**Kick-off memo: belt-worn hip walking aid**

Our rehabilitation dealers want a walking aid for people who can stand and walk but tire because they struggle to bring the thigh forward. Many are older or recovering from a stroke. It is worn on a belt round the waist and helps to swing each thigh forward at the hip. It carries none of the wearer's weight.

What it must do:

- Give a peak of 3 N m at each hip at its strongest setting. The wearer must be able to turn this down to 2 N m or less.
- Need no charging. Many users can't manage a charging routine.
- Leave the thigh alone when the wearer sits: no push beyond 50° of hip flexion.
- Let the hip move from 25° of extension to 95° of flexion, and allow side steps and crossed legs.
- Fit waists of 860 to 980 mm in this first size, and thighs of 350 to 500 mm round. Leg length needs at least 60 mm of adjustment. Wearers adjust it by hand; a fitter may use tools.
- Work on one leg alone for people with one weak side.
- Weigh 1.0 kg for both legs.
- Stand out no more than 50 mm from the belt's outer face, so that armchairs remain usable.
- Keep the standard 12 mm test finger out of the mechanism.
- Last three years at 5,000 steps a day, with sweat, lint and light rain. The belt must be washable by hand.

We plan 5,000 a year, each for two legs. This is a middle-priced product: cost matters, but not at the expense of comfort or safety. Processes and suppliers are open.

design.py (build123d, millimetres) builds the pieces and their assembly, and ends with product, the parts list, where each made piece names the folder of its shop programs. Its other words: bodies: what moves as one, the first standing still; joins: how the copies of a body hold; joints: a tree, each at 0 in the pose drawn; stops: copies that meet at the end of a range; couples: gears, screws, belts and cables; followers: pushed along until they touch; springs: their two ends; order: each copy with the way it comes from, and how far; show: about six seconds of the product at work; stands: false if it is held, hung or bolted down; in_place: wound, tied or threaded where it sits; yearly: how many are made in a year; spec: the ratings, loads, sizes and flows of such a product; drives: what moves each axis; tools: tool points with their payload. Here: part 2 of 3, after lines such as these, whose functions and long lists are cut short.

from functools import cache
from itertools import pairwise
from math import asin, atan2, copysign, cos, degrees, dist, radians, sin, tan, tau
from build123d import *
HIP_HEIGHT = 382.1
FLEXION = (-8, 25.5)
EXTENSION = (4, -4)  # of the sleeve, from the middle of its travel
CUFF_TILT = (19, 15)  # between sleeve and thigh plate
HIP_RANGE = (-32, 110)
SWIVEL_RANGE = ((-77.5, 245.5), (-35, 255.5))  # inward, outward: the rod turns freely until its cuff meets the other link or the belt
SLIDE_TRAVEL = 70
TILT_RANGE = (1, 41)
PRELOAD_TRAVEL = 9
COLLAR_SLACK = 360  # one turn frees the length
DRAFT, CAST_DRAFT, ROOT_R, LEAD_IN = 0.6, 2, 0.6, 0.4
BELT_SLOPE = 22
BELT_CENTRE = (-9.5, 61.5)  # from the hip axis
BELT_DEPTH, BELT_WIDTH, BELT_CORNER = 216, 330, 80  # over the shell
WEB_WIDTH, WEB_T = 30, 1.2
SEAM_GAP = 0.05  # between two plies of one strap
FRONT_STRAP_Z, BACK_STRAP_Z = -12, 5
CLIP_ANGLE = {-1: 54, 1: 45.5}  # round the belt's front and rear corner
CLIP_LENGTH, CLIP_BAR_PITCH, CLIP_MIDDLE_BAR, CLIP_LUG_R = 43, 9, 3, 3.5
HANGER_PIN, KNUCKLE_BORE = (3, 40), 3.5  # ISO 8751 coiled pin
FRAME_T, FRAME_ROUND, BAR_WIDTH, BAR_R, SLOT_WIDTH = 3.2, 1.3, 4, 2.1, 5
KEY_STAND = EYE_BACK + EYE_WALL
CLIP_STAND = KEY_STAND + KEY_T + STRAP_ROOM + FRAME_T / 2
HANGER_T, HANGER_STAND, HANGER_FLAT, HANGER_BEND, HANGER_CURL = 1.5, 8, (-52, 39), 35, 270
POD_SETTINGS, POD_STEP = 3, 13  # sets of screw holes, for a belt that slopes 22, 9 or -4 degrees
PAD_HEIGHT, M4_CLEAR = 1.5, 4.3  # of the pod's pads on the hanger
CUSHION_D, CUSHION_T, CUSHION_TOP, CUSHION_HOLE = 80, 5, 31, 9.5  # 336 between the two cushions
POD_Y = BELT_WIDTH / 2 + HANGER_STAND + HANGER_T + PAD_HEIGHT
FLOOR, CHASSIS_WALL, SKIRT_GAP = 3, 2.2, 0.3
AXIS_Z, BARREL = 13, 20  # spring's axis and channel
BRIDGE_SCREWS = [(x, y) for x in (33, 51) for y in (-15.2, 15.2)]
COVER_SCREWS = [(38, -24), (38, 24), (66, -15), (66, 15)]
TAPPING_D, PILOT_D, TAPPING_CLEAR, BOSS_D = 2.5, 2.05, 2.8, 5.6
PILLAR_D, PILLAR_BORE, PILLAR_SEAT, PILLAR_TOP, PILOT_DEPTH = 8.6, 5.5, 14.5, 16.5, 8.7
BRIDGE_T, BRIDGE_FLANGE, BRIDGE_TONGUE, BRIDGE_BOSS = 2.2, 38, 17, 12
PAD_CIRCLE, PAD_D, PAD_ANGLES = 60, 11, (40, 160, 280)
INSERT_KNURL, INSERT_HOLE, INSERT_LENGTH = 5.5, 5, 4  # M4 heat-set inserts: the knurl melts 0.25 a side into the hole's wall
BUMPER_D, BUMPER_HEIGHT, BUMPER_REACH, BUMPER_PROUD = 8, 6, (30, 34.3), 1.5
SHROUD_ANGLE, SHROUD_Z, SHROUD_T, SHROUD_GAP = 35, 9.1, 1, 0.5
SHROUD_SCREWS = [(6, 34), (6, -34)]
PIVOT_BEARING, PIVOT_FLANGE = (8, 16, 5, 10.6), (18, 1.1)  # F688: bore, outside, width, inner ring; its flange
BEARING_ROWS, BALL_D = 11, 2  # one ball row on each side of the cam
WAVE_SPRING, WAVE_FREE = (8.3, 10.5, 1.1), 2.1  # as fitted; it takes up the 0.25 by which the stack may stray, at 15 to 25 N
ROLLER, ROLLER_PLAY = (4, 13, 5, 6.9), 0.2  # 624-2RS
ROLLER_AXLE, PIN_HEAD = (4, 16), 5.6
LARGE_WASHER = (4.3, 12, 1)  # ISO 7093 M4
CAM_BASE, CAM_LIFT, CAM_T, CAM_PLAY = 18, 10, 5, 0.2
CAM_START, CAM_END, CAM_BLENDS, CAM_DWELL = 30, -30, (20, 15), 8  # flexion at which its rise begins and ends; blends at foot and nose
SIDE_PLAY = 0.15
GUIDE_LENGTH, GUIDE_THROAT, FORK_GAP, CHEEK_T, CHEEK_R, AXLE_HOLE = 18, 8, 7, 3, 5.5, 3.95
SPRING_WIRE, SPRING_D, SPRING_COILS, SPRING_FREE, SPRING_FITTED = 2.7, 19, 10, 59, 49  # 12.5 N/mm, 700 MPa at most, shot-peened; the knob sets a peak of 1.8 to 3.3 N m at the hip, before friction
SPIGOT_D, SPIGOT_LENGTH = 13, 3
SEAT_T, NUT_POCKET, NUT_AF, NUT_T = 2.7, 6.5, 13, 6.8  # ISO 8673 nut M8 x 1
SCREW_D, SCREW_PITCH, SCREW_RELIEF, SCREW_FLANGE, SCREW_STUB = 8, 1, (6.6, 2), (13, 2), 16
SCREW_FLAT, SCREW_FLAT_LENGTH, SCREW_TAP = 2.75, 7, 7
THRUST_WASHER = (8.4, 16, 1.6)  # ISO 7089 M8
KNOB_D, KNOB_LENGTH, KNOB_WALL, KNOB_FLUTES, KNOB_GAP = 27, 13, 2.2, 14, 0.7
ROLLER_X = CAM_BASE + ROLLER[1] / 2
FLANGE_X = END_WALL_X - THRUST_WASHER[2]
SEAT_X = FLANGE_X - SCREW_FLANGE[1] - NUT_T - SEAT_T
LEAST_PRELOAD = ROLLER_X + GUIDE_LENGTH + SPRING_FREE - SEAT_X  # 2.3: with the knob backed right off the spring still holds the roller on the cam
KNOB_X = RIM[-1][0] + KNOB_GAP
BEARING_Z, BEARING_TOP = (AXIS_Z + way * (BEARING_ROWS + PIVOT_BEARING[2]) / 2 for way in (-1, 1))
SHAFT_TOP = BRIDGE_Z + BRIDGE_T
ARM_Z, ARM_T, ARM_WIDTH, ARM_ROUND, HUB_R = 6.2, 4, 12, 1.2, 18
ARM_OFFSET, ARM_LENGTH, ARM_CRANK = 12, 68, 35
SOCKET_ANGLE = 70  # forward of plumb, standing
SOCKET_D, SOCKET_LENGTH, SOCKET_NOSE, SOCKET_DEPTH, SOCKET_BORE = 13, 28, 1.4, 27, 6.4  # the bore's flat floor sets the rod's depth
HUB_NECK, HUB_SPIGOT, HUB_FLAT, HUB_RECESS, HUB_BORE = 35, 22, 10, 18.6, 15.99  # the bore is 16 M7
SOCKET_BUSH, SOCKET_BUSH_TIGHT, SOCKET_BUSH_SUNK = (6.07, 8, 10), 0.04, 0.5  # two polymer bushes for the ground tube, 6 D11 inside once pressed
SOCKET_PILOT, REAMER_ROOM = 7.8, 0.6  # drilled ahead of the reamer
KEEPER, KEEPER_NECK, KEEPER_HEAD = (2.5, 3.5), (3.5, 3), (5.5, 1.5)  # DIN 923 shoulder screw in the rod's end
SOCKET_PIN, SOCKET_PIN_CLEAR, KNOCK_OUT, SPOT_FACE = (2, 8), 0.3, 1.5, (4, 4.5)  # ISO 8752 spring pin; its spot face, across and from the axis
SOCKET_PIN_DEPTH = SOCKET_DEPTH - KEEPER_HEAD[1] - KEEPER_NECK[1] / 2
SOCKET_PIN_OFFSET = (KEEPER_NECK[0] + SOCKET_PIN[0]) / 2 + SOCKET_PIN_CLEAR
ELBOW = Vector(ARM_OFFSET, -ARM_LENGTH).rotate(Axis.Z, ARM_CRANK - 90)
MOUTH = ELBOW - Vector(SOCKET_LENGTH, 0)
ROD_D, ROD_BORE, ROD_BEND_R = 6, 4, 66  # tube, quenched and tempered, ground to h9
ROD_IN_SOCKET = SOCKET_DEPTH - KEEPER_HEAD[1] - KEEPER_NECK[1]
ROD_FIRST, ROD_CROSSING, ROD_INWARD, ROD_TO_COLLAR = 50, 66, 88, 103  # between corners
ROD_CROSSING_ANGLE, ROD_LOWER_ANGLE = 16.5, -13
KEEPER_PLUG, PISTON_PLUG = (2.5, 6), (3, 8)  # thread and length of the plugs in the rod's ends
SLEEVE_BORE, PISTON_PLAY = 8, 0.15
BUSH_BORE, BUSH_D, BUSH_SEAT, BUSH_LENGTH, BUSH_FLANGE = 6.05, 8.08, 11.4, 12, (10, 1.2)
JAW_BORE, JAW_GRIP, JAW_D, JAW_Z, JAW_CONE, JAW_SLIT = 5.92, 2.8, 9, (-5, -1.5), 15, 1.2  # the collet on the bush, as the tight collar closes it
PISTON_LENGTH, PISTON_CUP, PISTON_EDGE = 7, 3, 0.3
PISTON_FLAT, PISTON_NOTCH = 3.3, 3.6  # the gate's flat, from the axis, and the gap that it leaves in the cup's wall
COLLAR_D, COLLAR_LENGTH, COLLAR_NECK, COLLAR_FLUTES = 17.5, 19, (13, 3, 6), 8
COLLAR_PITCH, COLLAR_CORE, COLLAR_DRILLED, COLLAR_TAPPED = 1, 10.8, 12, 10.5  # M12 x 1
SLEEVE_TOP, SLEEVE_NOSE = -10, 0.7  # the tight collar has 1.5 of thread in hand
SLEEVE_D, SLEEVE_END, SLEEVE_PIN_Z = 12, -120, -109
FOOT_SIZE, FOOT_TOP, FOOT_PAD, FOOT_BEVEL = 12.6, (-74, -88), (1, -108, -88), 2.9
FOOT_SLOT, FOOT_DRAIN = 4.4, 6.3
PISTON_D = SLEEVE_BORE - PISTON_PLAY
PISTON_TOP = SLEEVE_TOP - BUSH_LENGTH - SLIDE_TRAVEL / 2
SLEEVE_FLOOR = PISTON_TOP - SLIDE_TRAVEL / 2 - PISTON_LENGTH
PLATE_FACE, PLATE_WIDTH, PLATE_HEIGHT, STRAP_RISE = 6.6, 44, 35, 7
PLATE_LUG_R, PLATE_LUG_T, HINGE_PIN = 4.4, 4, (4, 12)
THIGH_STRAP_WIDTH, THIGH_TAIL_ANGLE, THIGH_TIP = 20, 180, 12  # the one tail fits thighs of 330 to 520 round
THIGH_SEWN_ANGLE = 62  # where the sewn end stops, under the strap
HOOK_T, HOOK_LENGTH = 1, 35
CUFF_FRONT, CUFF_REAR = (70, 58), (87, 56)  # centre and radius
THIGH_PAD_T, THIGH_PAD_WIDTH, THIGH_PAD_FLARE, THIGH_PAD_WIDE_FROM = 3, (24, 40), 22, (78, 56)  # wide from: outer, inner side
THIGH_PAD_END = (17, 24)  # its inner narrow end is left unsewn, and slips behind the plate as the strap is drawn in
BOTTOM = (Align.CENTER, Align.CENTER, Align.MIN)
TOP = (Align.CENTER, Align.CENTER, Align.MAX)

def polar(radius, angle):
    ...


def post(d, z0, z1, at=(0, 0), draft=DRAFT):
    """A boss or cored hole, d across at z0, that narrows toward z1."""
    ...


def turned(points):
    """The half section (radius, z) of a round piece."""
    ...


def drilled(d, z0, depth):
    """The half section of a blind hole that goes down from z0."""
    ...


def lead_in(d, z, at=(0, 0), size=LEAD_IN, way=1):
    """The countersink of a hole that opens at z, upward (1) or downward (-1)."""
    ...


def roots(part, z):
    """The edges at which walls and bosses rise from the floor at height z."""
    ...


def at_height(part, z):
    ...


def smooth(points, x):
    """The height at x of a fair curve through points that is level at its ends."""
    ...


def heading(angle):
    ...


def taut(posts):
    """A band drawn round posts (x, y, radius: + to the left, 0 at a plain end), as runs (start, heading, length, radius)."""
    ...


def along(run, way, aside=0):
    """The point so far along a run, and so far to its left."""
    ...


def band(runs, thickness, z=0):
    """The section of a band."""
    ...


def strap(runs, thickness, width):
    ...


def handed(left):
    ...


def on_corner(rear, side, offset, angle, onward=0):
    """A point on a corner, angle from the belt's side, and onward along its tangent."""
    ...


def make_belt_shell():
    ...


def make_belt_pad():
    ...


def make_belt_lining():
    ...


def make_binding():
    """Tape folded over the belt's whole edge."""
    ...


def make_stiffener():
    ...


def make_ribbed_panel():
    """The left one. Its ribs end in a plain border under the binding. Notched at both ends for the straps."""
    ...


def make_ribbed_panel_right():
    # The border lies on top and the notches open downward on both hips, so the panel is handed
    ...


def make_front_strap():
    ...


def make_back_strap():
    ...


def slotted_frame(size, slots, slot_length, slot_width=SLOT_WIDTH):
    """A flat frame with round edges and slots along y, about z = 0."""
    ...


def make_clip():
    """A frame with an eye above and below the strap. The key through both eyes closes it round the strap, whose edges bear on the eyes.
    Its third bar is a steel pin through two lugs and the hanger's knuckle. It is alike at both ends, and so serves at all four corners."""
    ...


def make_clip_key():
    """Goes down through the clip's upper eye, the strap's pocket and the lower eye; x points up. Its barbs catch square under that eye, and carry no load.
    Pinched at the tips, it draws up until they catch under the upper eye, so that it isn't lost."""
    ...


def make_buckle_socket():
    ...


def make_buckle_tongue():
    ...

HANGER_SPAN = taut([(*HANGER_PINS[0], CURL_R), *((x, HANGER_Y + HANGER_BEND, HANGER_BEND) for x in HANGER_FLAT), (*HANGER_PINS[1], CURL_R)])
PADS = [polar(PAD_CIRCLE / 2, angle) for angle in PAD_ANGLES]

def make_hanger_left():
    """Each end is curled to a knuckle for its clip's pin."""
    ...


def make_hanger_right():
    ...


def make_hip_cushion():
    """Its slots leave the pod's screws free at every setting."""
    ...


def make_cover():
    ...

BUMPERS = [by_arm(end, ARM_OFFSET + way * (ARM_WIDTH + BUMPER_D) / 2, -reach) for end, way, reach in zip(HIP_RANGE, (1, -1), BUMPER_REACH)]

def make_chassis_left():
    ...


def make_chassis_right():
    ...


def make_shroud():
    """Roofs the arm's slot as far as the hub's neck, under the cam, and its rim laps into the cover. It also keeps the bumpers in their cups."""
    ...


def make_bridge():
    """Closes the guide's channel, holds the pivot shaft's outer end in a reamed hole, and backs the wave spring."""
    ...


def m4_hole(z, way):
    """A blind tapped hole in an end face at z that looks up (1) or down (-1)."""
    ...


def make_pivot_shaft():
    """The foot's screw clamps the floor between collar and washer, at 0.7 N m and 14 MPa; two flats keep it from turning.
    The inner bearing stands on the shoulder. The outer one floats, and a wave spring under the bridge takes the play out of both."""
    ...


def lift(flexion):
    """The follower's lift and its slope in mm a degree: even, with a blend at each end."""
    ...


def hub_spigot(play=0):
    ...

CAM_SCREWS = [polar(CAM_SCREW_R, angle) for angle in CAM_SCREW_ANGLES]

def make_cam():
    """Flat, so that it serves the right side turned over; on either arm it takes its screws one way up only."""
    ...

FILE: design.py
@cache
def guide_blank():
    """The guide about its roller, before the axle's hole."""
    half, rib = BARREL / 2 - SIDE_PLAY, 2.2
    cheek = FORK_GAP / 2 + CHEEK_T
    with BuildPart() as part:
        with BuildSketch(Plane.XZ):
            with Locations((GUIDE_THROAT, 0)):
                Rectangle(GUIDE_LENGTH - GUIDE_THROAT, 2 * half, align=(Align.MIN, Align.CENTER))
            with Locations((GUIDE_THROAT + 1, 0)), GridLocations(0, FORK_GAP + CHEEK_T, 1, 2):
                Rectangle(GUIDE_THROAT + CHEEK_R + 2, CHEEK_T, align=(Align.MAX, Align.CENTER))
        extrude(amount=half, both=True, taper=DRAFT)
        chamfer(part.edges().filter_by(Axis.X).filter_by(lambda e: abs(e.center().Z) > cheek + 1 and abs(e.center().Y) > 1), 1.2)
        with BuildSketch():
            Circle(CHEEK_R)
            nose = polar(CHEEK_R, 140)
            Polygon(nose, (nose.X, -nose.Y), (2, -half - 0.2), (2 * GUIDE_LENGTH, -half - 0.2), (2 * GUIDE_LENGTH, half + 0.2), (2, half + 0.2), align=None)
        extrude(amount=BARREL, both=True, mode=Mode.INTERSECT)
        for side in (1, -1):
            # pockets keep the walls even
            with BuildSketch(Plane((GUIDE_THROAT / 2 + GUIDE_LENGTH / 2, side * half, 0), x_dir=(1, 0, 0), z_dir=(0, -side, 0))):
                RectangleRounded(GUIDE_LENGTH - GUIDE_THROAT - 2 * rib, 2 * (half - rib - 0.3), 1)
            extrude(amount=half - rib / 2, taper=1, mode=Mode.SUBTRACT)
            fillet(part.edges().filter_by(Plane.XZ).filter_by(lambda e: abs(e.center().Y - side * rib / 2) < 0.01), ROOT_R)
            # coned bosses lead the roller in, and bear on its inner ring only
            add(post(ROLLER[3] + 0.7, side * (FORK_GAP / 2 + 0.2), side * (ROLLER[2] + ROLLER_PLAY) / 2, draft=30))
        # a cross centres the spring
        with BuildSketch(Plane.YZ.offset(GUIDE_LENGTH - 0.2)):
            Polygon((-SPIGOT_D / 2, -rib / 2 + 0.1), (0, -rib / 2), (SPIGOT_D / 2, -rib / 2 + 0.1), (SPIGOT_D / 2, rib / 2 - 0.1), (0, rib / 2), (-SPIGOT_D / 2, rib / 2 - 0.1), align=None)
            Rectangle(rib, SPIGOT_D)
        extrude(amount=SPIGOT_LENGTH)
    return part.part


def make_guide():
    with BuildPart() as part:
        add(guide_blank())
        Cylinder(AXLE_HOLE / 2, BARREL, mode=Mode.SUBTRACT)
        add(lead_in(AXLE_HOLE, FORK_GAP / 2 + CHEEK_T, size=(PIN_HEAD - AXLE_HOLE) / 2), mode=Mode.SUBTRACT)
    return part.part


def make_spring():
    with BuildPart() as part:
        with BuildSketch():
            Circle(SPRING_D / 2)
            Circle(SPRING_D / 2 - SPRING_WIRE, mode=Mode.SUBTRACT)
        extrude(amount=SPRING_FITTED)
    return part.part


def make_spring_seat():
    """The spring bears on z = 0; the flat at +x slides on the chassis' floor and keeps the nut from turning."""
    half, bore = BARREL / 2 - SIDE_PLAY, SCREW_D + 0.6
    with BuildPart() as part:
        with BuildSketch() as section:
            Circle(half)
            Rectangle(half, 2 * half, align=(Align.MIN, Align.CENTER))
            fillet(section.vertices().group_by(Axis.X)[-1], 1.5)
        extrude(amount=SEAT_T + NUT_POCKET, taper=DRAFT)
        add(post(SPIGOT_D, 0, -SPIGOT_LENGTH, draft=2))
        fillet(roots(part, 0), ROOT_R / 2)
        with BuildSketch(Plane.XY.offset(SEAT_T + NUT_POCKET)):
            RegularPolygon(NUT_AF / 2 + 0.15, 6, major_radius=False)
        extrude(amount=-NUT_POCKET, taper=DRAFT, mode=Mode.SUBTRACT)
        for side in (1, -1):
            add(post(2.4, SEAT_T + NUT_POCKET, SEAT_T - 0.5, (half - 2.7, side * (half - 2.7))), mode=Mode.SUBTRACT)
        add(post(bore, 0, SEAT_T, draft=-DRAFT), mode=Mode.SUBTRACT)
        add(post(bore, 0, -SPIGOT_LENGTH, draft=-DRAFT), mode=Mode.SUBTRACT)
    return part.part


SCREW_TIP = SEAT_X - PRELOAD_TRAVEL - SPIGOT_LENGTH - FLANGE_X
SCREW_THREAD = -SCREW_TIP - SCREW_FLANGE[1] - SCREW_RELIEF[1]


def make_preload_screw():
    """M8 x 1 left hand, so that a clockwise twist adds preload. Its flange and a washer on its tip end the travel, so that a forced knob loads no housing."""
    r, neck, flange, edge = SCREW_D / 2, SCREW_RELIEF[0] / 2, SCREW_FLANGE[0] / 2, 0.7
    start = SCREW_TIP + SCREW_THREAD
    with BuildPart() as part:
        revolve(turned([(0, SCREW_TIP), (r - edge, SCREW_TIP), (r, SCREW_TIP + edge), (r, start), (neck, start), (neck, -SCREW_FLANGE[1]), (flange, -SCREW_FLANGE[1]),
                        (flange, 0), (r, 0), (r, SCREW_STUB - edge), (r - edge, SCREW_STUB), (0, SCREW_STUB)]), Axis.Z)
        with Locations((0, 0, SCREW_STUB)), PolarLocations(SCREW_FLAT, 2):
            Box(r, SCREW_D, SCREW_FLAT_LENGTH, align=(Align.MIN, Align.CENTER, Align.MAX), mode=Mode.SUBTRACT)
        add(m4_hole(SCREW_TIP, -1), mode=Mode.SUBTRACT)
        revolve(drilled(2.5, SCREW_STUB, SCREW_TAP + 2), Axis.Z, mode=Mode.SUBTRACT)
        with Locations((0, 0, SCREW_STUB)):
            Cylinder(1.5, SCREW_TAP, align=TOP, mode=Mode.SUBTRACT)
    return part.part


KNOB_SEAT = FLANGE_X + SCREW_STUB - KNOB_X
KNOB_HUB_FOOT = KNOB_SEAT - SCREW_FLAT_LENGTH + 0.2


def make_knob():
    with BuildPart() as part:
        add(post(KNOB_D, 0, KNOB_LENGTH, draft=4))
        fillet(part.edges().sort_by(Axis.Z)[-1], 2.5)
        for k in range(KNOB_FLUTES):
            add(post(4.4, KNOB_LENGTH, 1.5, polar(KNOB_D / 2 + 0.6, 360 * k / KNOB_FLUTES), 4), mode=Mode.SUBTRACT)
        room = post(KNOB_D - 2 * KNOB_WALL - 0.6, 0, KNOB_LENGTH - KNOB_WALL, draft=4)
        add(room - post(SCREW_D + 2 * KNOB_WALL, KNOB_LENGTH, KNOB_HUB_FOOT), mode=Mode.SUBTRACT)
        fillet(at_height(part, KNOB_LENGTH - KNOB_WALL), ROOT_R)
        with BuildSketch(Plane.XY.offset(KNOB_HUB_FOOT)):
            Circle(SCREW_D / 2 + 0.15)
            Rectangle(2 * SCREW_FLAT + 0.3, 2 * SCREW_D, mode=Mode.INTERSECT)
        extrude(amount=KNOB_SEAT - KNOB_HUB_FOOT, taper=DRAFT, mode=Mode.SUBTRACT)
        add(post(7, KNOB_LENGTH, KNOB_SEAT + KNOB_WALL, draft=2), mode=Mode.SUBTRACT)
        add(post(3.3, KNOB_SEAT + KNOB_WALL, KNOB_SEAT), mode=Mode.SUBTRACT)
    return part.part


def make_bumper():
    with BuildPart() as part:
        Cylinder(BUMPER_D / 2, BUMPER_HEIGHT, align=BOTTOM)
    return part.part


# ---- Arm, rod and sleeve

SOCKET_PLANE = Plane(MOUTH, x_dir=(0, 1, 0), z_dir=(-1, 0, 0))
SPIGOT_END, RECESS_TOP = BEARING_TOP - PIVOT_FLANGE[1] - ARM_Z, BEARING_Z + PIVOT_FLANGE[1] - ARM_Z
CAM_SEAT = AXIS_Z - CAM_T / 2 - ARM_Z
BUSHED_DEPTH = 2 * SOCKET_BUSH[2] + SOCKET_BUSH_SUNK
SOCKET_PIN_PLANE = Plane(MOUTH + Vector(SOCKET_PIN_DEPTH, 0, -SOCKET_PIN_OFFSET), x_dir=(1, 0, 0), z_dir=(0, -1, 0))


def hub_recess(stock=0):
    """Room for the inner bearing's flange, with the lead-in of its seat."""
    seat = RECESS_TOP - stock
    return post(HUB_RECESS, seat, -ARM_T, draft=-5).fuse(post(HUB_BORE + 2 * (LEAD_IN + stock), seat, RECESS_TOP + 1, draft=45))


def hub_neck(stock=0):
    """Lifts the cam through the shroud."""
    return post(HUB_NECK, 0, CAM_SEAT + stock, draft=CAST_DRAFT)


@cache
def arm_body():
    """Hub, shank and socket, with draft from the middle plane."""
    r = SOCKET_D / 2
    with BuildPart() as part:
        with BuildSketch(Plane.XY.rotated((0, 0, ARM_CRANK - 90))) as plan:
            Circle(HUB_R)
            with Locations((ARM_OFFSET, 0)):
                Rectangle(ARM_WIDTH, ARM_LENGTH, align=(Align.CENTER, Align.MAX))
            fillet(plan.vertices().sort_by_distance((ARM_OFFSET - ARM_WIDTH / 2, -HUB_R))[0], 12)
        extrude(amount=ARM_T / 2, both=True, taper=CAST_DRAFT)
        chamfer(part.edges().filter_by(Plane.XY).filter_by(lambda e: abs(e.center().Z) > 1 and (e.center() - ELBOW).length > r), ARM_ROUND / 2)
        with BuildSketch(Plane.XY.shift_origin(ELBOW)):
            with BuildLine():
                nose = -SOCKET_LENGTH
                Polyline((r + 0.3, 0), (nose, 0), (nose, r - SOCKET_NOSE))
                RadiusArc((nose, r - SOCKET_NOSE), (nose + 3 * SOCKET_NOSE, r), 7.5)
                Line((nose + 3 * SOCKET_NOSE, r), (0.3, r))
                RadiusArc((0.3, r), (r + 0.3, 0), r)
            make_face()
        revolve(axis=Axis(ELBOW, (1, 0, 0)))
    return part.part


@cache
def make_arm_left():
    with BuildPart() as part:
        add([arm_body(), hub_neck()])
        extrude(hub_spigot(), SPIGOT_END)
        chamfer(at_height(part, SPIGOT_END), LEAD_IN)
        Cylinder(HUB_BORE / 2, 2 * SPIGOT_END, mode=Mode.SUBTRACT)
        add([lead_in(HUB_BORE, SPIGOT_END), hub_recess()], mode=Mode.SUBTRACT)
        with Locations(*CAM_SCREWS):
            Cylinder(1.5, 2 * CAM_SEAT, mode=Mode.SUBTRACT)
        with Locations(SOCKET_PLANE):
            for d, depth in ((SOCKET_BUSH[1], BUSHED_DEPTH), (SOCKET_PILOT, BUSHED_DEPTH + REAMER_ROOM), (SOCKET_BORE, SOCKET_DEPTH)):
                Cylinder(d / 2, depth, align=TOP, mode=Mode.SUBTRACT)
        add(SOCKET_PLANE * lead_in(SOCKET_BUSH[1], 0), mode=Mode.SUBTRACT)
        # the pin's hole starts on a spot face; the pin stops on a step, and is knocked out through the smaller hole
        with Locations(SOCKET_PIN_PLANE.offset(SPOT_FACE[1])):
            Cylinder(SPOT_FACE[0] / 2, SOCKET_D, align=BOTTOM, mode=Mode.SUBTRACT)
        revolve(SOCKET_PIN_PLANE * drilled(SOCKET_PIN[0], SOCKET_D / 2, (SOCKET_D + SOCKET_PIN[1]) / 2), Axis(SOCKET_PIN_PLANE.origin, (0, 1, 0)), mode=Mode.SUBTRACT)
        with Locations(SOCKET_PIN_PLANE):
            Cylinder(KNOCK_OUT / 2, SOCKET_D, mode=Mode.SUBTRACT)
    return part.part


def make_arm_right():
    return handed(make_arm_left())


def downward(forward):
    """The direction so many degrees forward of plumb."""
    return Vector(-sin(radians(forward)), 0, -cos(radians(forward)))


SOCKET_WAY, LOWER_WAY = downward(SOCKET_ANGLE), downward(ROD_LOWER_ANGLE)
ROD_KNEE = SOCKET_WAY * ROD_FIRST + downward(ROD_CROSSING_ANGLE) * ROD_CROSSING + Vector(0, ROD_INWARD, 0)
ROD_CORNERS = [SOCKET_WAY * -ROD_IN_SOCKET, SOCKET_WAY * ROD_FIRST, ROD_KNEE, ROD_KNEE + LOWER_WAY * (ROD_TO_COLLAR - PISTON_TOP + PISTON_CUP)]


@cache
def make_rod_left():
    """About the socket's mouth, as it hangs when the wearer stands. The tube is ground as the journal, and a tapped plug closes each end.
    It turns freely in the socket, so that no side push can lever on socket or hip bearing."""
    with BuildPart() as part:
        with BuildLine():
            FilletPolyline(*ROD_CORNERS, radius=ROD_BEND_R)
        with BuildSketch(Plane(ROD_CORNERS[0], z_dir=SOCKET_WAY)):
            Circle(ROD_D / 2)
            Circle(ROD_BORE / 2, mode=Mode.SUBTRACT)
        sweep()
        chamfer(part.edges().filter_by(lambda e: e.geom_type == GeomType.CIRCLE and e.radius > ROD_BORE / 2 + 0.1 and min((e.arc_center - ROD_CORNERS[k]).length for k in (0, -1)) < 0.1), 0.4)
    return part.part


def make_rod_right():
    return handed(make_rod_left())


def rod_plug(d, length):
    """Glued into the rod's bore, flush with its end, and then tapped right through."""
    with BuildPart() as part:
        Cylinder(ROD_BORE / 2, length, align=TOP)
        Cylinder(d / 2, length, align=TOP, mode=Mode.SUBTRACT)
    return part.part


def make_keeper_plug():
    return rod_plug(*KEEPER_PLUG)


def make_piston_plug():
    return rod_plug(*PISTON_PLUG)


def jaw_radius(z):
    """The cone of collet and collar, at a height from the collar's top."""
    return JAW_D / 2 - (z - JAW_Z[0]) * tan(radians(JAW_CONE))


JAW_FOOT, JAW_TIP = (z - SLEEVE_TOP for z in JAW_Z)


def bush_bore(length=BUSH_LENGTH):
    """Tight on the rod at the jaws' tips, and clear of it below them."""
    r, jaw, grip = BUSH_BORE / 2, JAW_BORE / 2, JAW_TIP - JAW_GRIP
    with BuildPart() as part:
        revolve(turned([(0, -length), (r + (JAW_FOOT + length) * tan(radians(DRAFT)), -length), (r, JAW_FOOT), (jaw, grip), (jaw, JAW_TIP), (0, JAW_TIP)]), Axis.Z)
    return part.part


def bush_slits(height=JAW_TIP):
    with BuildPart() as part:
        with BuildSketch(Plane.XY.offset(BUSH_FLANGE[1])):
            Rectangle(2 * BUSH_FLANGE[0], JAW_SLIT)
            Rectangle(JAW_SLIT, 2 * BUSH_FLANGE[0])
        extrude(amount=height, taper=-DRAFT)
    return part.part


def make_sleeve_bush():
    """A collet: the collar's cone squeezes its four jaws onto the rod. Its shank is pressed into the sleeve as far as the flange, at z = 0, and stops the piston."""
    r, (flange, thick) = BUSH_D / 2, BUSH_FLANGE
    with BuildPart() as part:
        revolve(turned([(0, -BUSH_LENGTH), (r - 0.15, -BUSH_LENGTH), (r, -BUSH_SEAT), (r, 0), (flange / 2, 0), (flange / 2, thick), (JAW_D / 2 + 0.1, thick),
                        (JAW_D / 2, JAW_FOOT), (jaw_radius(JAW_Z[1]), JAW_TIP), (0, JAW_TIP)]), Axis.Z)
        add(bush_bore(), mode=Mode.SUBTRACT)
        add(bush_slits(), mode=Mode.SUBTRACT)
    return part.part


def make_piston():
    """It is gated on a flat, where the vestige clears the sleeve's bore."""
    r, cup = PISTON_D / 2, (ROD_D + PISTON_PLAY) / 2
    with BuildPart() as part:
        revolve(turned([(cup + 0.03, 0), (r - 0.06, 0), (r, PISTON_EDGE - PISTON_LENGTH), (r - 0.5, -PISTON_LENGTH), (1.65, -PISTON_LENGTH), (1.6, -PISTON_CUP), (cup, -PISTON_CUP)]), Axis.Z)
        with BuildSketch(Plane.XY.offset(-PISTON_LENGTH)), Locations((PISTON_FLAT, 0)):
            Rectangle(r, PISTON_D, align=(Align.MIN, Align.CENTER))
        extrude(amount=PISTON_LENGTH, taper=-DRAFT, mode=Mode.SUBTRACT)
        Box(r, PISTON_NOTCH, PISTON_CUP, align=(Align.MIN, Align.CENTER, Align.MAX), mode=Mode.SUBTRACT)
    return part.part


@cache
def collar_blank():
    (neck, neck_foot, shoulder), step = COLLAR_NECK, COLLAR_DRILLED - COLLAR_LENGTH
    r, core = COLLAR_D / 2, COLLAR_CORE / 2
    with BuildPart() as part:
        revolve(turned([(jaw_radius(0), 0), (neck / 2 - 0.8, 0), (neck / 2 - 0.1, -0.8), (neck / 2, -neck_foot), (r - 0.9, 1 - shoulder), (r - 0.2, -1 - shoulder), (r, -COLLAR_LENGTH),
                        (core + 1, -COLLAR_LENGTH), (core, 1 - COLLAR_LENGTH), (core - 0.12, step), (jaw_radius(step), step)]), Axis.Z)
        for k in range(COLLAR_FLUTES):
            add(post(5, -neck_foot, 2 - COLLAR_LENGTH, polar(r + 1.7, 360 * k / COLLAR_FLUTES), 1), mode=Mode.SUBTRACT)
    return part.part


def make_collar():
    """The collet's nut. It bears on the jaws' cone alone, and so locks the length."""
    with BuildPart() as part:
        add(collar_blank())
        revolve(Rot(180, 0, 0) * drilled(SLEEVE_D - COLLAR_PITCH, COLLAR_LENGTH, COLLAR_DRILLED), Axis.Z, mode=Mode.SUBTRACT)
        with Locations((0, 0, -COLLAR_LENGTH)):
            Cylinder(SLEEVE_D / 2, COLLAR_TAPPED, align=BOTTOM, mode=Mode.SUBTRACT)
    return part.part


def foot_slot():
    """Room for the thigh plate's lug."""
    with BuildPart() as part:
        with BuildSketch(Plane.XY.offset(SLEEVE_END - 1)), Locations((-PLATE_LUG_R - 0.6, 0)):
            Rectangle(FOOT_SIZE + 2, FOOT_SLOT + 0.4, align=(Align.MIN, Align.CENTER))
        extrude(amount=SLEEVE_PIN_Z + 8 - SLEEVE_END + 1, taper=DRAFT)
    return part.part


def sleeve_drain():
    return post(FOOT_DRAIN + 0.45, SLEEVE_END - 1, SLEEVE_FLOOR + 1)


@cache
def sleeve_body():
    """The sleeve's outside, from the collar's top. The foot's back stops the thigh plate at both ends of its tilt."""
    half, (pad, pad_foot, pad_top) = FOOT_SIZE / 2, FOOT_PAD
    heel = Vector(0, SLEEVE_PIN_Z) + polar(half, -TILT_RANGE[1])
    toe = (PLATE_FACE - (SLEEVE_PIN_Z - SLEEVE_END) * sin(radians(TILT_RANGE[1]))) / cos(radians(TILT_RANGE[1]))
    with BuildPart() as part:
        with BuildSketch(Plane.XZ):
            with BuildLine():
                Polyline(heel, (toe, SLEEVE_END), (-half, SLEEVE_END), (-half, pad_foot), (-half - pad, pad_foot + 0.5), (-half - pad, pad_top - 2), (-half, pad_top),
                         (-half, FOOT_TOP[0]), (half, FOOT_TOP[1]), (half, SLEEVE_PIN_Z))
                RadiusArc((half, SLEEVE_PIN_Z), heel, half)
            make_face()
        extrude(amount=half, both=True, taper=DRAFT)
        for side in (1, -1):
            with Locations(Pos(-half - pad, side * (half + pad), SLEEVE_PIN_Z) * Rot(0, 0, 45)):
                Box(2 * FOOT_BEVEL, 2 * FOOT_BEVEL, -SLEEVE_END, mode=Mode.SUBTRACT)
        r = SLEEVE_D / 2
        revolve(turned([(0, SLEEVE_TOP), (r - SLEEVE_NOSE, SLEEVE_TOP), (r, SLEEVE_TOP - SLEEVE_NOSE), (r, FOOT_TOP[1] - 2), (0, FOOT_TOP[1] - 2)]), Axis.Z)
    return part.part


HINGE_PIN_PLANE = Plane((0, FOOT_SIZE / 2, SLEEVE_PIN_Z), x_dir=(1, 0, 0), z_dir=(0, 1, 0))


def make_sleeve():
    with BuildPart() as part:
        add(sleeve_body())
        revolve(drilled(SLEEVE_BORE, SLEEVE_TOP, SLEEVE_TOP - SLEEVE_FLOOR - 0.3), Axis.Z, mode=Mode.SUBTRACT)
        add([foot_slot(), sleeve_drain()], mode=Mode.SUBTRACT)
        with Locations((0, 0, SLEEVE_PIN_Z)):
            Cylinder(AXLE_HOLE / 2, 2 * FOOT_SIZE, rotation=(90, 0, 0), mode=Mode.SUBTRACT)
        add([lead_in(SLEEVE_BORE, SLEEVE_TOP), HINGE_PIN_PLANE * lead_in(AXLE_HOLE, 0, size=(PIN_HEAD - AXLE_HOLE) / 2)], mode=Mode.SUBTRACT)
    return part.part


# ---- Thigh cuff

THIGH_BAR = (PLATE_FACE + FRAME_T / 2, (PLATE_WIDTH - BAR_WIDTH) / 2)
LUG_HOLE = HINGE_PIN[0] + 0.2

@cache
def plate_blank():
    slot = THIGH_BAR[1] - (BAR_WIDTH + SLOT_WIDTH) / 2
    with BuildPart() as part:
        add(Pos(0, 0, STRAP_RISE) * Plane.YZ.offset(THIGH_BAR[0]).location * slotted_frame((PLATE_WIDTH, PLATE_HEIGHT), (-slot, slot), THIGH_STRAP_WIDTH + 2))
        with BuildSketch(Plane.YZ.offset(PLATE_FACE)):
            Rectangle(PLATE_LUG_T, 3 * PLATE_LUG_R)
        blade = extrude(amount=-PLATE_FACE - PLATE_LUG_R - 1, taper=DRAFT, mode=Mode.PRIVATE)
        with BuildSketch(Plane.XZ):
            Circle(PLATE_LUG_R)
            side = polar(PLATE_LUG_R, 95)
            Polygon(side, (side.X, -side.Y), (PLATE_FACE, -PLATE_LUG_R - 0.6), (PLATE_FACE, PLATE_LUG_R + 0.6), align=None)
        add(blade & extrude(amount=PLATE_LUG_T, both=True, mode=Mode.PRIVATE))
    return part.part


def make_thigh_plate():
    with BuildPart() as part:
        add(plate_blank())
        Cylinder(LUG_HOLE / 2, 2 * PLATE_LUG_T, rotation=(90, 0, 0), mode=Mode.SUBTRACT)
    return part.part


def thigh_posts(offset):
    return [(x, 0, r + offset) for x, r in (CUFF_FRONT, CUFF_REAR, CUFF_FRONT)]


def on_cuff(circle, offset, angle, side, onward=0):
    """A point beside one of the cuff's two circles, angle round from its front."""
    p = polar(circle[1] + offset, angle) + polar(onward, angle + 90)
    return (circle[0] - p.X, side * p.Y)


def thigh_strap_posts():
    """From the sewn end, round the plate's outer bar, the thigh and the inner bar, and back along the tail."""
    (front, front_r), (rear, rear_r), (bar_x, bar_y) = CUFF_FRONT, CUFF_REAR, THIGH_BAR
    bar_r, lap = BAR_R + WEB_T / 2, WEB_T + HOOK_T
    sewn_end = [(*on_cuff(CUFF_FRONT, 0, THIGH_SEWN_ANGLE, -1, 2), 0), (front, 0, -front_r), (bar_x, -bar_y, bar_r), (front, 0, front_r + WEB_T + SEAM_GAP)]
    tail = [(bar_x, bar_y, -bar_r), (front, 0, -front_r - lap), (rear, 0, -rear_r - lap), (*on_cuff(CUFF_REAR, lap, THIGH_TAIL_ANGLE, 1, THIGH_TIP), 0)]
    return sewn_end + thigh_posts(0)[1:] + tail


THIGH_STRAP_RUNS = taut(thigh_strap_posts())
THIGH_TIP_R = THIGH_STRAP_WIDTH / 2 - 1
THIGH_PAD_RUNS = taut([(THIGH_PAD_END[0], -THIGH_PAD_END[1], 0), *thigh_posts(-(WEB_T + THIGH_PAD_T) / 2), (*THIGH_PAD_END, 0)])


def make_thigh_strap():
    """Webbing with a loop face outside. One end is box-stitched round the plate's outer bar. The other passes round the inner bar and folds back,
    and its hook tab grips that face; its round tip stands free for the fingers."""
    tail = THIGH_STRAP_RUNS[-1]
    with BuildPart() as part:
        add(strap(THIGH_STRAP_RUNS, WEB_T, THIGH_STRAP_WIDTH))
        fillet(part.edges().filter_by(Axis.X).sort_by_distance(along(tail, tail[2]))[:2], THIGH_TIP_R)
    return part.part


def make_hook_tab():
    """Hook tape, sewn under the end of the tail."""
    offset = (WEB_T + HOOK_T) / 2
    start = Vector(on_cuff(CUFF_REAR, offset, THIGH_TAIL_ANGLE, 1))
    return strap([(start, radians(270 - THIGH_TAIL_ANGLE), HOOK_LENGTH, CUFF_REAR[1] + offset)], HOOK_T, THIGH_STRAP_WIDTH)


def thigh_pad_edges(point):
    start = THIGH_PAD_WIDE_FROM[point.Y > 0]
    half = smooth(list(zip((start, start + THIGH_PAD_FLARE), THIGH_PAD_WIDTH)), point.X) / 2
    return -half, half


def make_thigh_pad():
    """Narrow in front, wide behind the thigh."""
    narrow, wide = (width / 2 for width in THIGH_PAD_WIDTH)
    with BuildPart() as part:
        extrude(band(THIGH_PAD_RUNS, THIGH_PAD_T), wide, both=True)
        for start, side in zip(THIGH_PAD_WIDE_FROM, (1, -1)):
            with BuildSketch(Plane.XZ):
                with BuildLine():
                    flare = Bezier(*[(start + THIGH_PAD_FLARE * k / 3, wide if k > 1 else narrow) for k in range(4)])
                    Polyline(flare @ 1, (start + THIGH_PAD_FLARE, wide + 1), (0, wide + 1), (0, narrow), flare @ 0)
                make_face()
                mirror(about=Plane.XZ)
            extrude(amount=2 * CUFF_FRONT[1], dir=(0, -side, 0), mode=Mode.SUBTRACT)
    return part.part


# ---- Standard parts


def make_ring(bore, outside, width):
    with BuildPart() as part:
        revolve(turned([(bore / 2, 0), (outside / 2, 0), (outside / 2, width), (bore / 2, width)]), Axis.Z)
    return part.part


def make_bearing_rings(bore, outside, width, inner):
    return make_ring(bore, inner, width), make_ring(inner + 0.1, outside, width)


def ball_row(play=0):
    with BuildPart() as part, Locations((0, 0, PIVOT_BEARING[2] / 2)):
        Torus((PIVOT_BEARING[3] + BALL_D / 2) / 2, BALL_D / 2 + play)
    return part.part


def make_pivot_inner_ring():
    with BuildPart() as part:
        add([make_bearing_rings(*PIVOT_BEARING)[0], ball_row()])
    return part.part


def make_flanged_ring():
    """The outer ring of a pivot bearing, flange down."""
    with BuildPart() as part:
        add(make_bearing_rings(*PIVOT_BEARING)[1])
        add(make_ring(PIVOT_BEARING[1], *PIVOT_FLANGE))
        add(ball_row(0.05), mode=Mode.SUBTRACT)
    return part.part


def make_button_screw(d, length):
    """ISO 7380."""
    head, high = 1.9 * d / 2, 0.55 * d
    with BuildPart() as part:
        with BuildSketch(Plane.XZ):
            with BuildLine():
                Polyline((0.4 * d, high), (0, high), (0, -length), (0.39 * d, -length), (d / 2, 0.12 * d - length), (d / 2, 0), (head, 0), (head, 0.15 * high))
                RadiusArc((head, 0.15 * high), (0.4 * d, high), -d)
            make_face()
        revolve(axis=Axis.Z)
        with BuildSketch(Plane.XY.offset(high)):
            RegularPolygon(0.32 * d, 6, major_radius=False)
        extrude(amount=-0.6 * high, mode=Mode.SUBTRACT)
    return part.part


def make_tapping_screw(d, length):
    head, high = 0.95 * d, 0.83 * d
    with BuildPart() as part:
        revolve(turned([(0, -length), (0.1 * d, -length), (d / 2, 0.8 * d - length), (d / 2, 0), (head, 0), (head, 0.58 * high), (0.66 * d, high), (0, high)]), Axis.Z)
        with Locations((0, 0, high)):
            Box(d, 0.2 * d, high, mode=Mode.SUBTRACT)
            Box(0.2 * d, d, high, mode=Mode.SUBTRACT)
    return part.part


def make_dowel(d, length):
    with BuildPart() as part:
        Cylinder(d / 2, length, align=BOTTOM)
        chamfer(part.edges().filter_by(GeomType.CIRCLE), d / 10)
    return part.part


def make_headed_pin(d, length):
    r, head = d / 2, PIN_HEAD / 2
    with BuildPart() as part:
        revolve(turned([(0, 0), (head, 0), (r, r - head), (r, LEAD_IN - length), (r - LEAD_IN, -length), (0, -length)]), Axis.Z)
    return part.part


def make_rod_keeper():
    """DIN 923, with its shoulder on z = 0. Its head stops on the socket's floor, which brings its neck in line with the spring pin that keeps the rod in."""
    (d, length), (neck, neck_length), (head, head_t) = KEEPER, KEEPER_NECK, KEEPER_HEAD
    top = neck_length + head_t
    with BuildPart() as part:
        revolve(turned([(0, -length), (d / 2, -length), (d / 2, 0), (neck / 2, 0), (neck / 2, neck_length), (head / 2, neck_length), (head / 2, top - 0.2), (head / 2 - 0.2, top), (0, top)]), Axis.Z)
        with Locations((0, 0, top)):
            Box(2 * head, 0.6, head_t / 2, align=TOP, mode=Mode.SUBTRACT)
    return part.part


def make_socket_bush():
    bore, outside, length = SOCKET_BUSH
    with BuildPart() as part:
        add(make_ring(bore, outside + SOCKET_BUSH_TIGHT, length))
        chamfer(part.edges().filter_by(GeomType.CIRCLE), 0.3)
    return part.part


def make_insert():
    with BuildPart() as part:
        Cylinder(INSERT_HOLE / 2, INSERT_LENGTH, align=TOP)
        Cylinder(2, INSERT_LENGTH, align=TOP, mode=Mode.SUBTRACT)
    return part.part


def make_nut():
    with BuildPart() as part:
        with BuildSketch():
            RegularPolygon(NUT_AF / 2, 6, major_radius=False)
            Circle(SCREW_D / 2, mode=Mode.SUBTRACT)
        extrude(amount=NUT_T)
    return part.part


# ---- Places. Both sides are worked out as left ones; the right is then taken across the middle plane.

SIDES = ("left", "right")
HIP = Pos(0, 0, HIP_HEIGHT)
BELT = HIP * Pos(BELT_CENTRE[0], 0, BELT_CENTRE[1]) * Rot(0, -BELT_SLOPE, 0)
BUCKLE = BELT * Plane((-BELT_DEPTH / 2, 0, FRONT_STRAP_Z), x_dir=(0, -1, 0), z_dir=(-1, 0, 0)).location
POD = HIP * Pos(0, -POD_Y, 0) * Rot(90, 0, 0)
TO_TAIL, OVER = Rot(0, 90, 0), Rot(180, 0, 0)


def across(place, turned_over=False):
    """The place on the other side, for a piece that is symmetric in y (or in z, if turned over) or is handed."""
    plane = Plane(place)
    origin, x, z = (Vector(v.X, -v.Y, v.Z) for v in (plane.origin, plane.x_dir, plane.z_dir))
    return Plane(origin, x_dir=x, z_dir=-z if turned_over else z).location


def preload(k):
    return SPRING_FREE - LEAST_PRELOAD - SPRING_FITTED - lift(FLEXION[k])[0]


def clip_place(rear, z):
    """Its x points to the hanger."""
    out = Vector(rear * sin(radians(CLIP_ANGLE[rear])), -cos(radians(CLIP_ANGLE[rear])))
    return BELT * Plane((*on_corner(rear, -1, CLIP_STAND, CLIP_ANGLE[rear]), z), x_dir=out.rotate(Axis.Z, -90 * rear), z_dir=out).location


@cache
def places(k):
    arm = POD * Pos(0, 0, ARM_Z) * Rot(0, 0, 90 - SOCKET_ANGLE - FLEXION[k])
    rod = Pos((arm * Pos(MOUTH)).position) * Rot(0, FLEXION[k], 0)
    lower = rod * Pos(ROD_KNEE) * Rot(0, ROD_LOWER_ANGLE, 0) * Pos(0, 0, -ROD_TO_COLLAR)
    collar = lower * Pos(0, 0, -EXTENSION[k])
    cuff = collar * Pos(0, 0, SLEEVE_PIN_Z) * Rot(0, CUFF_TILT[k], 0)
    guide = POD * Pos(ROLLER_X + lift(FLEXION[k])[0], 0, AXIS_Z)
    seat = POD * Pos(SEAT_X - preload(k), 0, AXIS_Z) * TO_TAIL
    screw = POD * Pos(FLANGE_X, 0, AXIS_Z) * TO_TAIL
    knob = POD * Pos(KNOB_X, 0, AXIS_Z) * TO_TAIL
    back = POD * Pos(0, 0, -PAD_HEIGHT - HANGER_T)
    shroud = POD * Pos(0, 0, SHROUD_Z) * Rot(0, 0, SHROUD_ANGLE)
    clips = {-1: clip_place(-1, FRONT_STRAP_Z), 1: clip_place(1, BACK_STRAP_Z)}
    return {
        "belt": [BELT],
        "front strap": [BELT * Pos(0, 0, FRONT_STRAP_Z)],
        "clips": list(clips.values()),
        "keys": [clip * Pos(0, 0, KEY_STAND - CLIP_STAND) * Rot(0, 0, -90 * rear) for rear, clip in clips.items()],
        "hanger pins": [clip * Pos(CLIP_BAR_PITCH, HANGER_PIN[1] / 2) * Rot(90, 0, 0) for clip in clips.values()],
        "cushion": [back * Rot(0, 0, PAD_ANGLES[-1] + (POD_SETTINGS - 1) * POD_STEP / 2) * Pos(0, 0, -CUSHION_T)],
        "pod screws": [back * Pos(p) * OVER for p in PADS],
        "inserts": [POD * Pos(p.X, p.Y, -PAD_HEIGHT) * OVER for p in PADS],
        "pod": [POD],
        "bumpers": [POD * Pos(p.X, p.Y, FLOOR) for p in BUMPERS],
        "bridge screws": [POD * Pos(x, y, AXIS_Z + BRIDGE_T) for x, y in BRIDGE_SCREWS],
        "cover screws": [POD * Pos(x, y, PILLAR_SEAT) * OVER for x, y in COVER_SCREWS],
        "pivot screws": [POD * Pos(0, 0, -LARGE_WASHER[2]) * OVER, POD * Pos(0, 0, SHAFT_TOP + LARGE_WASHER[2])],
        "large washers": [POD * OVER, POD * Pos(0, 0, SHAFT_TOP), screw * Pos(0, 0, SCREW_TIP) * OVER],
        "tip screw": [screw * Pos(0, 0, SCREW_TIP - LARGE_WASHER[2]) * OVER],
        "bearings": [POD * Pos(0, 0, BEARING_Z), POD * Pos(0, 0, BEARING_TOP) * OVER],
        "wave spring": [POD * Pos(0, 0, BEARING_TOP)],
        "shroud": [shroud],
        "shroud screws": [shroud * Pos(x, y, SHROUD_T) for x, y in SHROUD_SCREWS],
        "arm": [arm],
        "cam": [arm * Pos(0, 0, AXIS_Z - ARM_Z)],
        "cam screws": [arm * Pos(p.X, p.Y, AXIS_Z - ARM_Z + CAM_T / 2) for p in CAM_SCREWS],
        "guide": [guide],
        "roller": [guide * Pos(0, 0, -ROLLER[2] / 2)],
        "axle": [guide * Pos(0, 0, FORK_GAP / 2 + CHEEK_T)],
        "spring": [guide * Pos(GUIDE_LENGTH, 0, 0) * TO_TAIL],
        "seat": [seat],
        "nut": [seat * Pos(0, 0, SEAT_T)],
        "screw": [screw],
        "knob": [knob],
        "knob screw": [knob * Pos(0, 0, KNOB_SEAT + KNOB_WALL)],
        "socket bushes": [arm * SOCKET_PLANE.location * OVER * Pos(0, 0, SOCKET_BUSH_SUNK + n * SOCKET_BUSH[2]) for n in (1, 0)],
        "socket pin": [arm * SOCKET_PIN_PLANE.location * Pos(0, 0, -SOCKET_PIN[1] / 2)],
        "sleeve bush": [collar * Pos(0, 0, SLEEVE_TOP)],
        "rod": [rod],
        "keeper": [rod * Plane(ROD_CORNERS[0], z_dir=-SOCKET_WAY).location],
        "piston plug": [lower * Pos(0, 0, PISTON_TOP - PISTON_CUP) * OVER],
        "piston": [lower * Pos(0, 0, PISTON_TOP)],
        "piston screw": [lower * Pos(0, 0, PISTON_TOP - PISTON_LENGTH) * OVER],
        "collar": [collar],
        "cuff": [cuff],
        "thigh strap": [cuff * Pos(0, 0, STRAP_RISE)],
    }


def on_side(k, name, turned_over=False):
    return [across(place, turned_over) if k else place for place in places(k)[name]]


def pair(piece, name, turned_over=False):
    return [place * piece for k in range(2) for place in on_side(k, name, turned_over)]


if __name__ == "__main__":
    pivot_inner, pivot_outer = make_pivot_inner_ring(), make_flanged_ring()
    roller_inner, roller_outer = make_bearing_rings(*ROLLER)
    assembly = Compound(children=[
        BELT * make_belt_shell(),  # Belt shell-1
        BELT * make_belt_pad(),  # Belt pad-1
        BELT * make_belt_lining(),  # Belt lining-1
        BELT * make_binding(),  # Binding-1
        *pair(make_stiffener(), "belt", True),  # Stiffener
        BELT * make_ribbed_panel(),  # Ribbed panel-1
        BELT * make_ribbed_panel_right(),  # Ribbed panel right-1
        *pair(make_front_strap(), "front strap", True),  # Front strap
        BELT * Pos(0, 0, BACK_STRAP_Z) * make_back_strap(),  # Back strap-1
        BUCKLE * make_buckle_socket(),  # Buckle socket-1
        BUCKLE * Rot(0, 0, 180) * make_buckle_tongue(),  # Buckle tongue-1
        *pair(make_clip(), "clips"),  # Clip
        *pair(make_clip_key(), "keys"),  # Clip key
        *pair(make_dowel(*HANGER_PIN), "hanger pins"),  # Hanger pin
        BELT * make_hanger_left(),  # Hanger left-1
        BELT * make_hanger_right(),  # Hanger right-1
        *pair(make_hip_cushion(), "cushion"),  # Hip cushion
        *pair(make_button_screw(4, 6), "pod screws"),  # Pod screw
        *pair(make_insert(), "inserts"),  # Insert
        POD * make_chassis_left(),  # Chassis left-1
        across(POD) * make_chassis_right(),  # Chassis right-1
        *pair(make_cover(), "pod"),  # Cover
        *pair(make_tapping_screw(TAPPING_D, 10), "cover screws"),  # Cover screw
        *pair(make_bridge(), "pod"),  # Bridge
        *pair(make_tapping_screw(TAPPING_D, 10), "bridge screws"),  # Bridge screw
        *pair(make_shroud(), "shroud"),  # Shroud
        *pair(make_tapping_screw(TAPPING_D, 6), "shroud screws"),  # Shroud screw
        *pair(make_bumper(), "bumpers"),  # Bumper
        *pair(make_pivot_shaft(), "pod"),  # Pivot shaft
        *pair(make_button_screw(4, 8), "pivot screws"),  # Pivot screw
        *pair(make_ring(*LARGE_WASHER), "large washers"),  # Large washer
        *pair(make_button_screw(4, 8), "tip screw"),  # Tip screw
        *pair(pivot_inner, "bearings"),  # Pivot inner ring
        *pair(pivot_outer, "bearings"),  # Pivot outer ring
        *pair(make_ring(*WAVE_SPRING), "wave spring"),  # Wave spring
        on_side(0, "arm")[0] * make_arm_left(),  # Arm left-1
        on_side(1, "arm")[0] * make_arm_right(),  # Arm right-1
        *pair(make_cam(), "cam", True),  # Cam
        *pair(make_button_screw(3, 10), "cam screws"),  # Cam screw
        *pair(make_guide(), "guide"),  # Guide
        *pair(roller_inner, "roller"),  # Roller inner ring
        *pair(roller_outer, "roller"),  # Roller outer ring
        *pair(make_headed_pin(*ROLLER_AXLE), "axle"),  # Roller axle
        *pair(make_spring(), "spring"),  # Spring
        *pair(make_spring_seat(), "seat"),  # Spring seat
        *pair(make_nut(), "nut"),  # Preload nut
        *pair(make_preload_screw(), "screw"),  # Preload screw
        *pair(make_ring(*THRUST_WASHER), "screw"),  # Thrust washer
        *pair(make_knob(), "knob"),  # Knob
        *pair(make_button_screw(3, 8), "knob screw"),  # Knob screw
        *pair(make_socket_bush(), "socket bushes"),  # Socket bush
        *pair(make_sleeve_bush(), "sleeve bush"),  # Sleeve bush
        on_side(0, "rod")[0] * make_rod_left(),  # Rod left-1
        on_side(1, "rod")[0] * make_rod_right(),  # Rod right-1
        *pair(make_keeper_plug(), "keeper"),  # Keeper plug
        *pair(make_piston_plug(), "piston plug"),  # Piston plug
        *pair(make_rod_keeper(), "keeper"),  # Rod keeper
        *pair(make_dowel(*SOCKET_PIN), "socket pin"),  # Socket pin
        *pair(make_piston(), "piston"),  # Piston
        *pair(make_button_screw(3, 10), "piston screw"),  # Piston screw
        *pair(make_collar(), "collar"),  # Collar
        *pair(make_sleeve(), "collar"),  # Sleeve
        *pair(HINGE_PIN_PLANE.location * make_headed_pin(*HINGE_PIN), "collar"),  # Hinge pin
        *pair(make_thigh_plate(), "cuff"),  # Thigh plate
        *pair(make_thigh_strap(), "thigh strap", True),  # Thigh strap
        *pair(make_hook_tab(), "thigh strap", True),  # Hook tab
        *pair(make_thigh_pad(), "thigh strap", True),  # Thigh pad
    ])


# ---- Product

PANELS = ("Ribbed panel-1", "Ribbed panel right-1")


def of(k, *names, each=1):
    """The copies of pieces that side k has."""
    return [f"{name} {SIDES[k]}-1" if name in ("Hanger", "Chassis", "Arm", "Rod") else f"{name}-{k * each + n + 1}" for name in names for n in range(each)]


def point(k, name, *offset, index=0):
    p = (places(k)[name][index] * Pos(*offset or (0, 0, 0))).position
    return [p.X, -p.Y if k else p.Y, p.Z]


def way(k, name, *direction):
    return [b - a for a, b in zip(point(k, name), point(k, name, *direction))]


def bodies(k):
    side, (*_, tip_washer) = SIDES[k], of(k, "Large washer", each=3)
    return {
        f"{side} arm": [*of(k, "Arm", "Cam", "Socket pin"), *of(k, "Cam screw", each=3), *of(k, "Pivot outer ring", "Socket bush", each=2)],
        f"{side} rod": of(k, "Rod", "Keeper plug", "Piston plug", "Rod keeper", "Piston", "Piston screw"),
        f"{side} sleeve": of(k, "Sleeve", "Sleeve bush", "Hinge pin"),
        f"{side} collar": of(k, "Collar"),
        f"{side} cuff": of(k, "Thigh plate", "Thigh strap", "Thigh pad", "Hook tab"),
        f"{side} guide": of(k, "Guide", "Roller axle", "Roller inner ring"),
        f"{side} roller": of(k, "Roller outer ring"),
        f"{side} knob": [*of(k, "Knob", "Preload screw", "Knob screw", "Tip screw"), tip_washer],
        f"{side} seat": of(k, "Spring seat", "Preload nut"),
    }


def joins(k):
    chassis, arm, shaft, front_strap, hanger = of(k, "Chassis", "Arm", "Pivot shaft", "Front strap", "Hanger")
    clips, keys, pins = (of(k, name, each=2) for name in ("Clip", "Clip key", "Hanger pin"))
    return [
        *([piece, "Belt shell-1", "sew"] for piece in (*of(k, "Stiffener"), PANELS[k], front_strap)),
        [*of(k, "Stiffener"), "Belt pad-1", "sew"],
        *([key, clip, "snap"] for key, clip in zip(keys, clips)),  # with both keys drawn up, the whole hip unit comes off
        *([pin, clip, "press"] for pin, clip in zip(pins, clips)),
        *([pin, hanger, "linked"] for pin in pins),
        [("Buckle socket-1", "Buckle tongue-1")[k], front_strap, "tie"],  # the strap is wound round the bar of the buckle's ladder lock, which grips it and sets the waist
        [*of(k, "Hip cushion"), hanger, "glue"],
        *([plug, *of(k, "Rod"), "glue"] for plug in of(k, "Keeper plug", "Piston plug")),
        *([insert, chassis, "press"] for insert in of(k, "Insert", each=3)),  # knurled and melted in
        *([bumper, chassis, "press"] for bumper in of(k, "Bumper", each=2)),
        [shaft, chassis, "press"], [shaft, *of(k, "Bridge"), "press"],
        *([ring, arm, "press"] for ring in of(k, "Pivot outer ring", each=2)),
        [*of(k, "Roller axle", "Guide"), "press"], [*of(k, "Roller axle", "Roller inner ring"), "press"],
        *([piece, arm, "press"] for piece in of(k, "Socket bush", each=2) + of(k, "Socket pin")),
        [*of(k, "Sleeve bush", "Sleeve"), "press"],
        [*of(k, "Hinge pin", "Sleeve"), "press"],
        [*of(k, "Hook tab", "Thigh strap"), "sew"],
        [*of(k, "Thigh pad", "Thigh strap"), "sew"],
    ]


def joints(k):
    side, turn, set_at = SIDES[k], 360 / SCREW_PITCH, preload(k)
    return [
        {"name": f"{side} hip", "type": "hinge", "on": "belt", "moves": f"{side} arm", "at": point(k, "arm"), "axis": [0, 1, 0],
         "range": [end - FLEXION[k] for end in HIP_RANGE], "holds_by": "load"},
        {"name": f"{side} swivel", "type": "hinge", "on": f"{side} arm", "moves": f"{side} rod", "at": point(k, "rod"),
         "axis": [v if k else -v for v in way(k, "rod", *-SOCKET_WAY)], "range": list(SWIVEL_RANGE[k]), "holds_by": "load"},
        {"name": f"{side} length", "type": "turn-slide", "on": f"{side} rod", "moves": f"{side} sleeve", "at": point(k, "collar"), "axis": way(k, "collar", 0, 0, -1),
         "range": [end * SLIDE_TRAVEL / 2 - EXTENSION[k] for end in (-1, 1)], "holds_by": of(k, "Sleeve bush", "Rod"), "after": {f"{side} collar": COLLAR_SLACK}},
        {"name": f"{side} collar", "type": "screw", "on": f"{side} sleeve", "moves": f"{side} collar", "at": point(k, "collar"), "axis": way(k, "collar", 0, 0, 1),
         "pitch": COLLAR_PITCH, "range": [0, (SLEEVE_TOP + COLLAR_LENGTH + 1) / COLLAR_PITCH * 360], "comes_out": True},
        {"name": f"{side} tilt", "type": "hinge", "on": f"{side} sleeve", "moves": f"{side} cuff", "at": point(k, "cuff"), "axis": [0, 1, 0],
         "range": [end - CUFF_TILT[k] for end in TILT_RANGE], "holds_by": "load"},
        {"name": f"{side} follower", "type": "slide", "on": "belt", "moves": f"{side} guide", "at": point(k, "guide"), "axis": [1, 0, 0],
         "range": [end - lift(FLEXION[k])[0] for end in (0, CAM_LIFT)]},
        {"name": f"{side} roller", "type": "hinge", "on": f"{side} guide", "moves": f"{side} roller", "at": point(k, "guide"), "axis": [0, 1, 0]},
        {"name": f"{side} knob", "type": "hinge", "on": "belt", "moves": f"{side} knob", "at": point(k, "knob"), "axis": [-1, 0, 0],
         "range": [(end - set_at) * turn for end in (0, PRELOAD_TRAVEL)]},
        {"name": f"{side} preload", "type": "slide", "on": "belt", "moves": f"{side} seat", "at": point(k, "seat"), "axis": [-1, 0, 0],
         "range": [end - set_at for end in (0, PRELOAD_TRAVEL)]},
    ]


def stops(k):
    ranges = {joint["name"].split()[1]: joint.get("range") for joint in joints(k)}
    meet = {
        "hip": [[*of(k, "Arm"), bumper] for bumper in of(k, "Bumper", each=2)],
        "swivel": [of(k, "Thigh strap") + of(1 - k, "Rod"), [*of(k, ("Thigh pad", "Thigh strap")[k]), "Binding-1"]],
        "collar": [of(k, "Collar", "Sleeve bush")],
        "length": [of(k, "Piston", "Sleeve"), of(k, "Piston", "Sleeve bush")],
        "tilt": [of(k, "Thigh plate", "Sleeve")] * 2,
        "preload": [of(k, "Preload nut", "Preload screw"), [*of(k, "Spring seat"), of(k, "Large washer", each=3)[-1]]],
    }
    return [{"joint": f"{SIDES[k]} {name}" + ".slide" * (name == "length"), "at": at, "between": between} for name, pairs in meet.items() for at, between in zip(ranges[name], pairs)]


def put(copies, towards, travel):
    return {"put": copies, "from": towards, "travel": travel}


UP_BELT = way(0, "belt", 0, 0, 1)


def belt_steps():
    return [
        {"put": ["Belt pad-1"]},
        put(["Belt lining-1"], UP_BELT, 80),
        put(["Stiffener-1", "Stiffener-2"], UP_BELT, 80),
        put(["Belt shell-1"], UP_BELT, 80),
        {"put": ["Binding-1"], "in_place": "wound"},  # folded over the edge as it is sewn on
        *(put([PANELS[k]], way(k, "pod", 0, 0, 1), 30) for k in range(2)),
        put(["Back strap-1"], way(0, "belt", 1, 0, 0), 60),
        *(put(of(k, "Front strap"), way(k, "belt", -1, -1, 0), 60) for k in range(2)),
    ]


def hip_steps(k):
    side, out, back = SIDES[k], way(k, "pod", 0, 0, 1), way(k, "pod", 0, 0, -1)
    head, tail = [-1, 0, 0], [1, 0, 0]
    (foot_washer, top_washer, tip_washer), (foot_screw, top_screw) = of(k, "Large washer", each=3), of(k, "Pivot screw", each=2)
    inner, outer = (list(rings) for rings in zip(of(k, "Pivot outer ring", each=2), of(k, "Pivot inner ring", each=2)))
    lifted = [30 * v for v in out]
    ends = [way(k, "belt", *heading(run[1]) * onward) for run, onward in ((HANGER_SPAN[0], -1), (HANGER_SPAN[-1], 1))]
    return [
        {"group": f"{side} hub", "steps": [
            {"put": of(k, "Arm")},
            *(put([bush], way(k, "rod", *SOCKET_WAY), 35) for bush in of(k, "Socket bush", each=2)),
            put(inner, back, 15),
            put(outer, out, 15),
            put(of(k, "Cam"), out, 15),
            put(of(k, "Cam screw", each=3), out, 20),
        ]},
        {"group": f"{side} follower", "steps": [
            {"put": of(k, "Guide")},
            put(of(k, "Roller outer ring", "Roller inner ring"), head, 20),
            put(of(k, "Roller axle"), out, 25),
        ]},
        # The nut is run right back to the screw's flange, and stays there until the bridge is on: the spring goes in at its free length,
        # and a finger of the fixture holds the guide back, with 30 N, while the hub goes on. It is drawn as the wearer has set it
        {"group": f"{side} adjuster", "steps": [
            {"put": of(k, "Preload screw")},
            put(of(k, "Thrust washer"), tail, 25),
            put(of(k, "Preload nut"), head, 25),
            put(of(k, "Spring seat"), head, 25),
            put([tip_washer], head, 10),
            put(of(k, "Tip screw"), head, 15),
        ]},
        {"group": f"{side} pod", "steps": [
            {"put": of(k, "Chassis")},
            put(of(k, "Insert", each=3), back, 15),
            put(of(k, "Bumper", each=2), out, 25),
            put(of(k, "Pivot shaft"), out, 25),
            put([foot_washer], back, 10),
            put([foot_screw], back, 15),
            {"put": [f"@{side} adjuster"], "path": [[-SCREW_STUB, 0, 0], lifted]},
            {"put": of(k, "Spring"), "path": [[-SCREW_STUB, 0, 0], lifted]},
            {"put": [f"@{side} follower"], "path": [[-4, 0, 0], lifted]},
            {**put([f"@{side} hub"], out, 35), "turn": {"at": point(k, "arm"), "axis": [0, 1, 0], "angle": 2 * CAM_START - FLEXION[k]}},
            {"put": of(k, "Shroud"), "path": [way(k, "shroud", -12, 0, 0), way(k, "shroud", -9.2, -1.5, 0), lifted]},  # laid in between cam and socket, and slid under the cam
            put(of(k, "Shroud screw", each=2), out, 25),
            put(of(k, "Wave spring"), out, 10),
            put(of(k, "Bridge"), out, 25),
            put([top_washer], out, 10),
            put(of(k, "Bridge screw", each=4) + [top_screw], out, 25),
            put(of(k, "Knob"), tail, 20),
            put(of(k, "Knob screw"), tail, 20),
            put(of(k, "Cover"), out, 35),
            put(of(k, "Cover screw", each=4), back, 30),
        ]},
        {"group": f"{side} hanger", "steps": [
            {"put": of(k, "Hanger")},
            *(put([clip], end, 20) for clip, end in zip(of(k, "Clip", each=2), ends)),
            put(of(k, "Hanger pin", each=2), UP_BELT, 50),
            put([f"@{side} pod"], out, 30),
            put(of(k, "Pod screw", each=3), back, 25),
            put(of(k, "Hip cushion"), back, 25),
        ]},
    ]
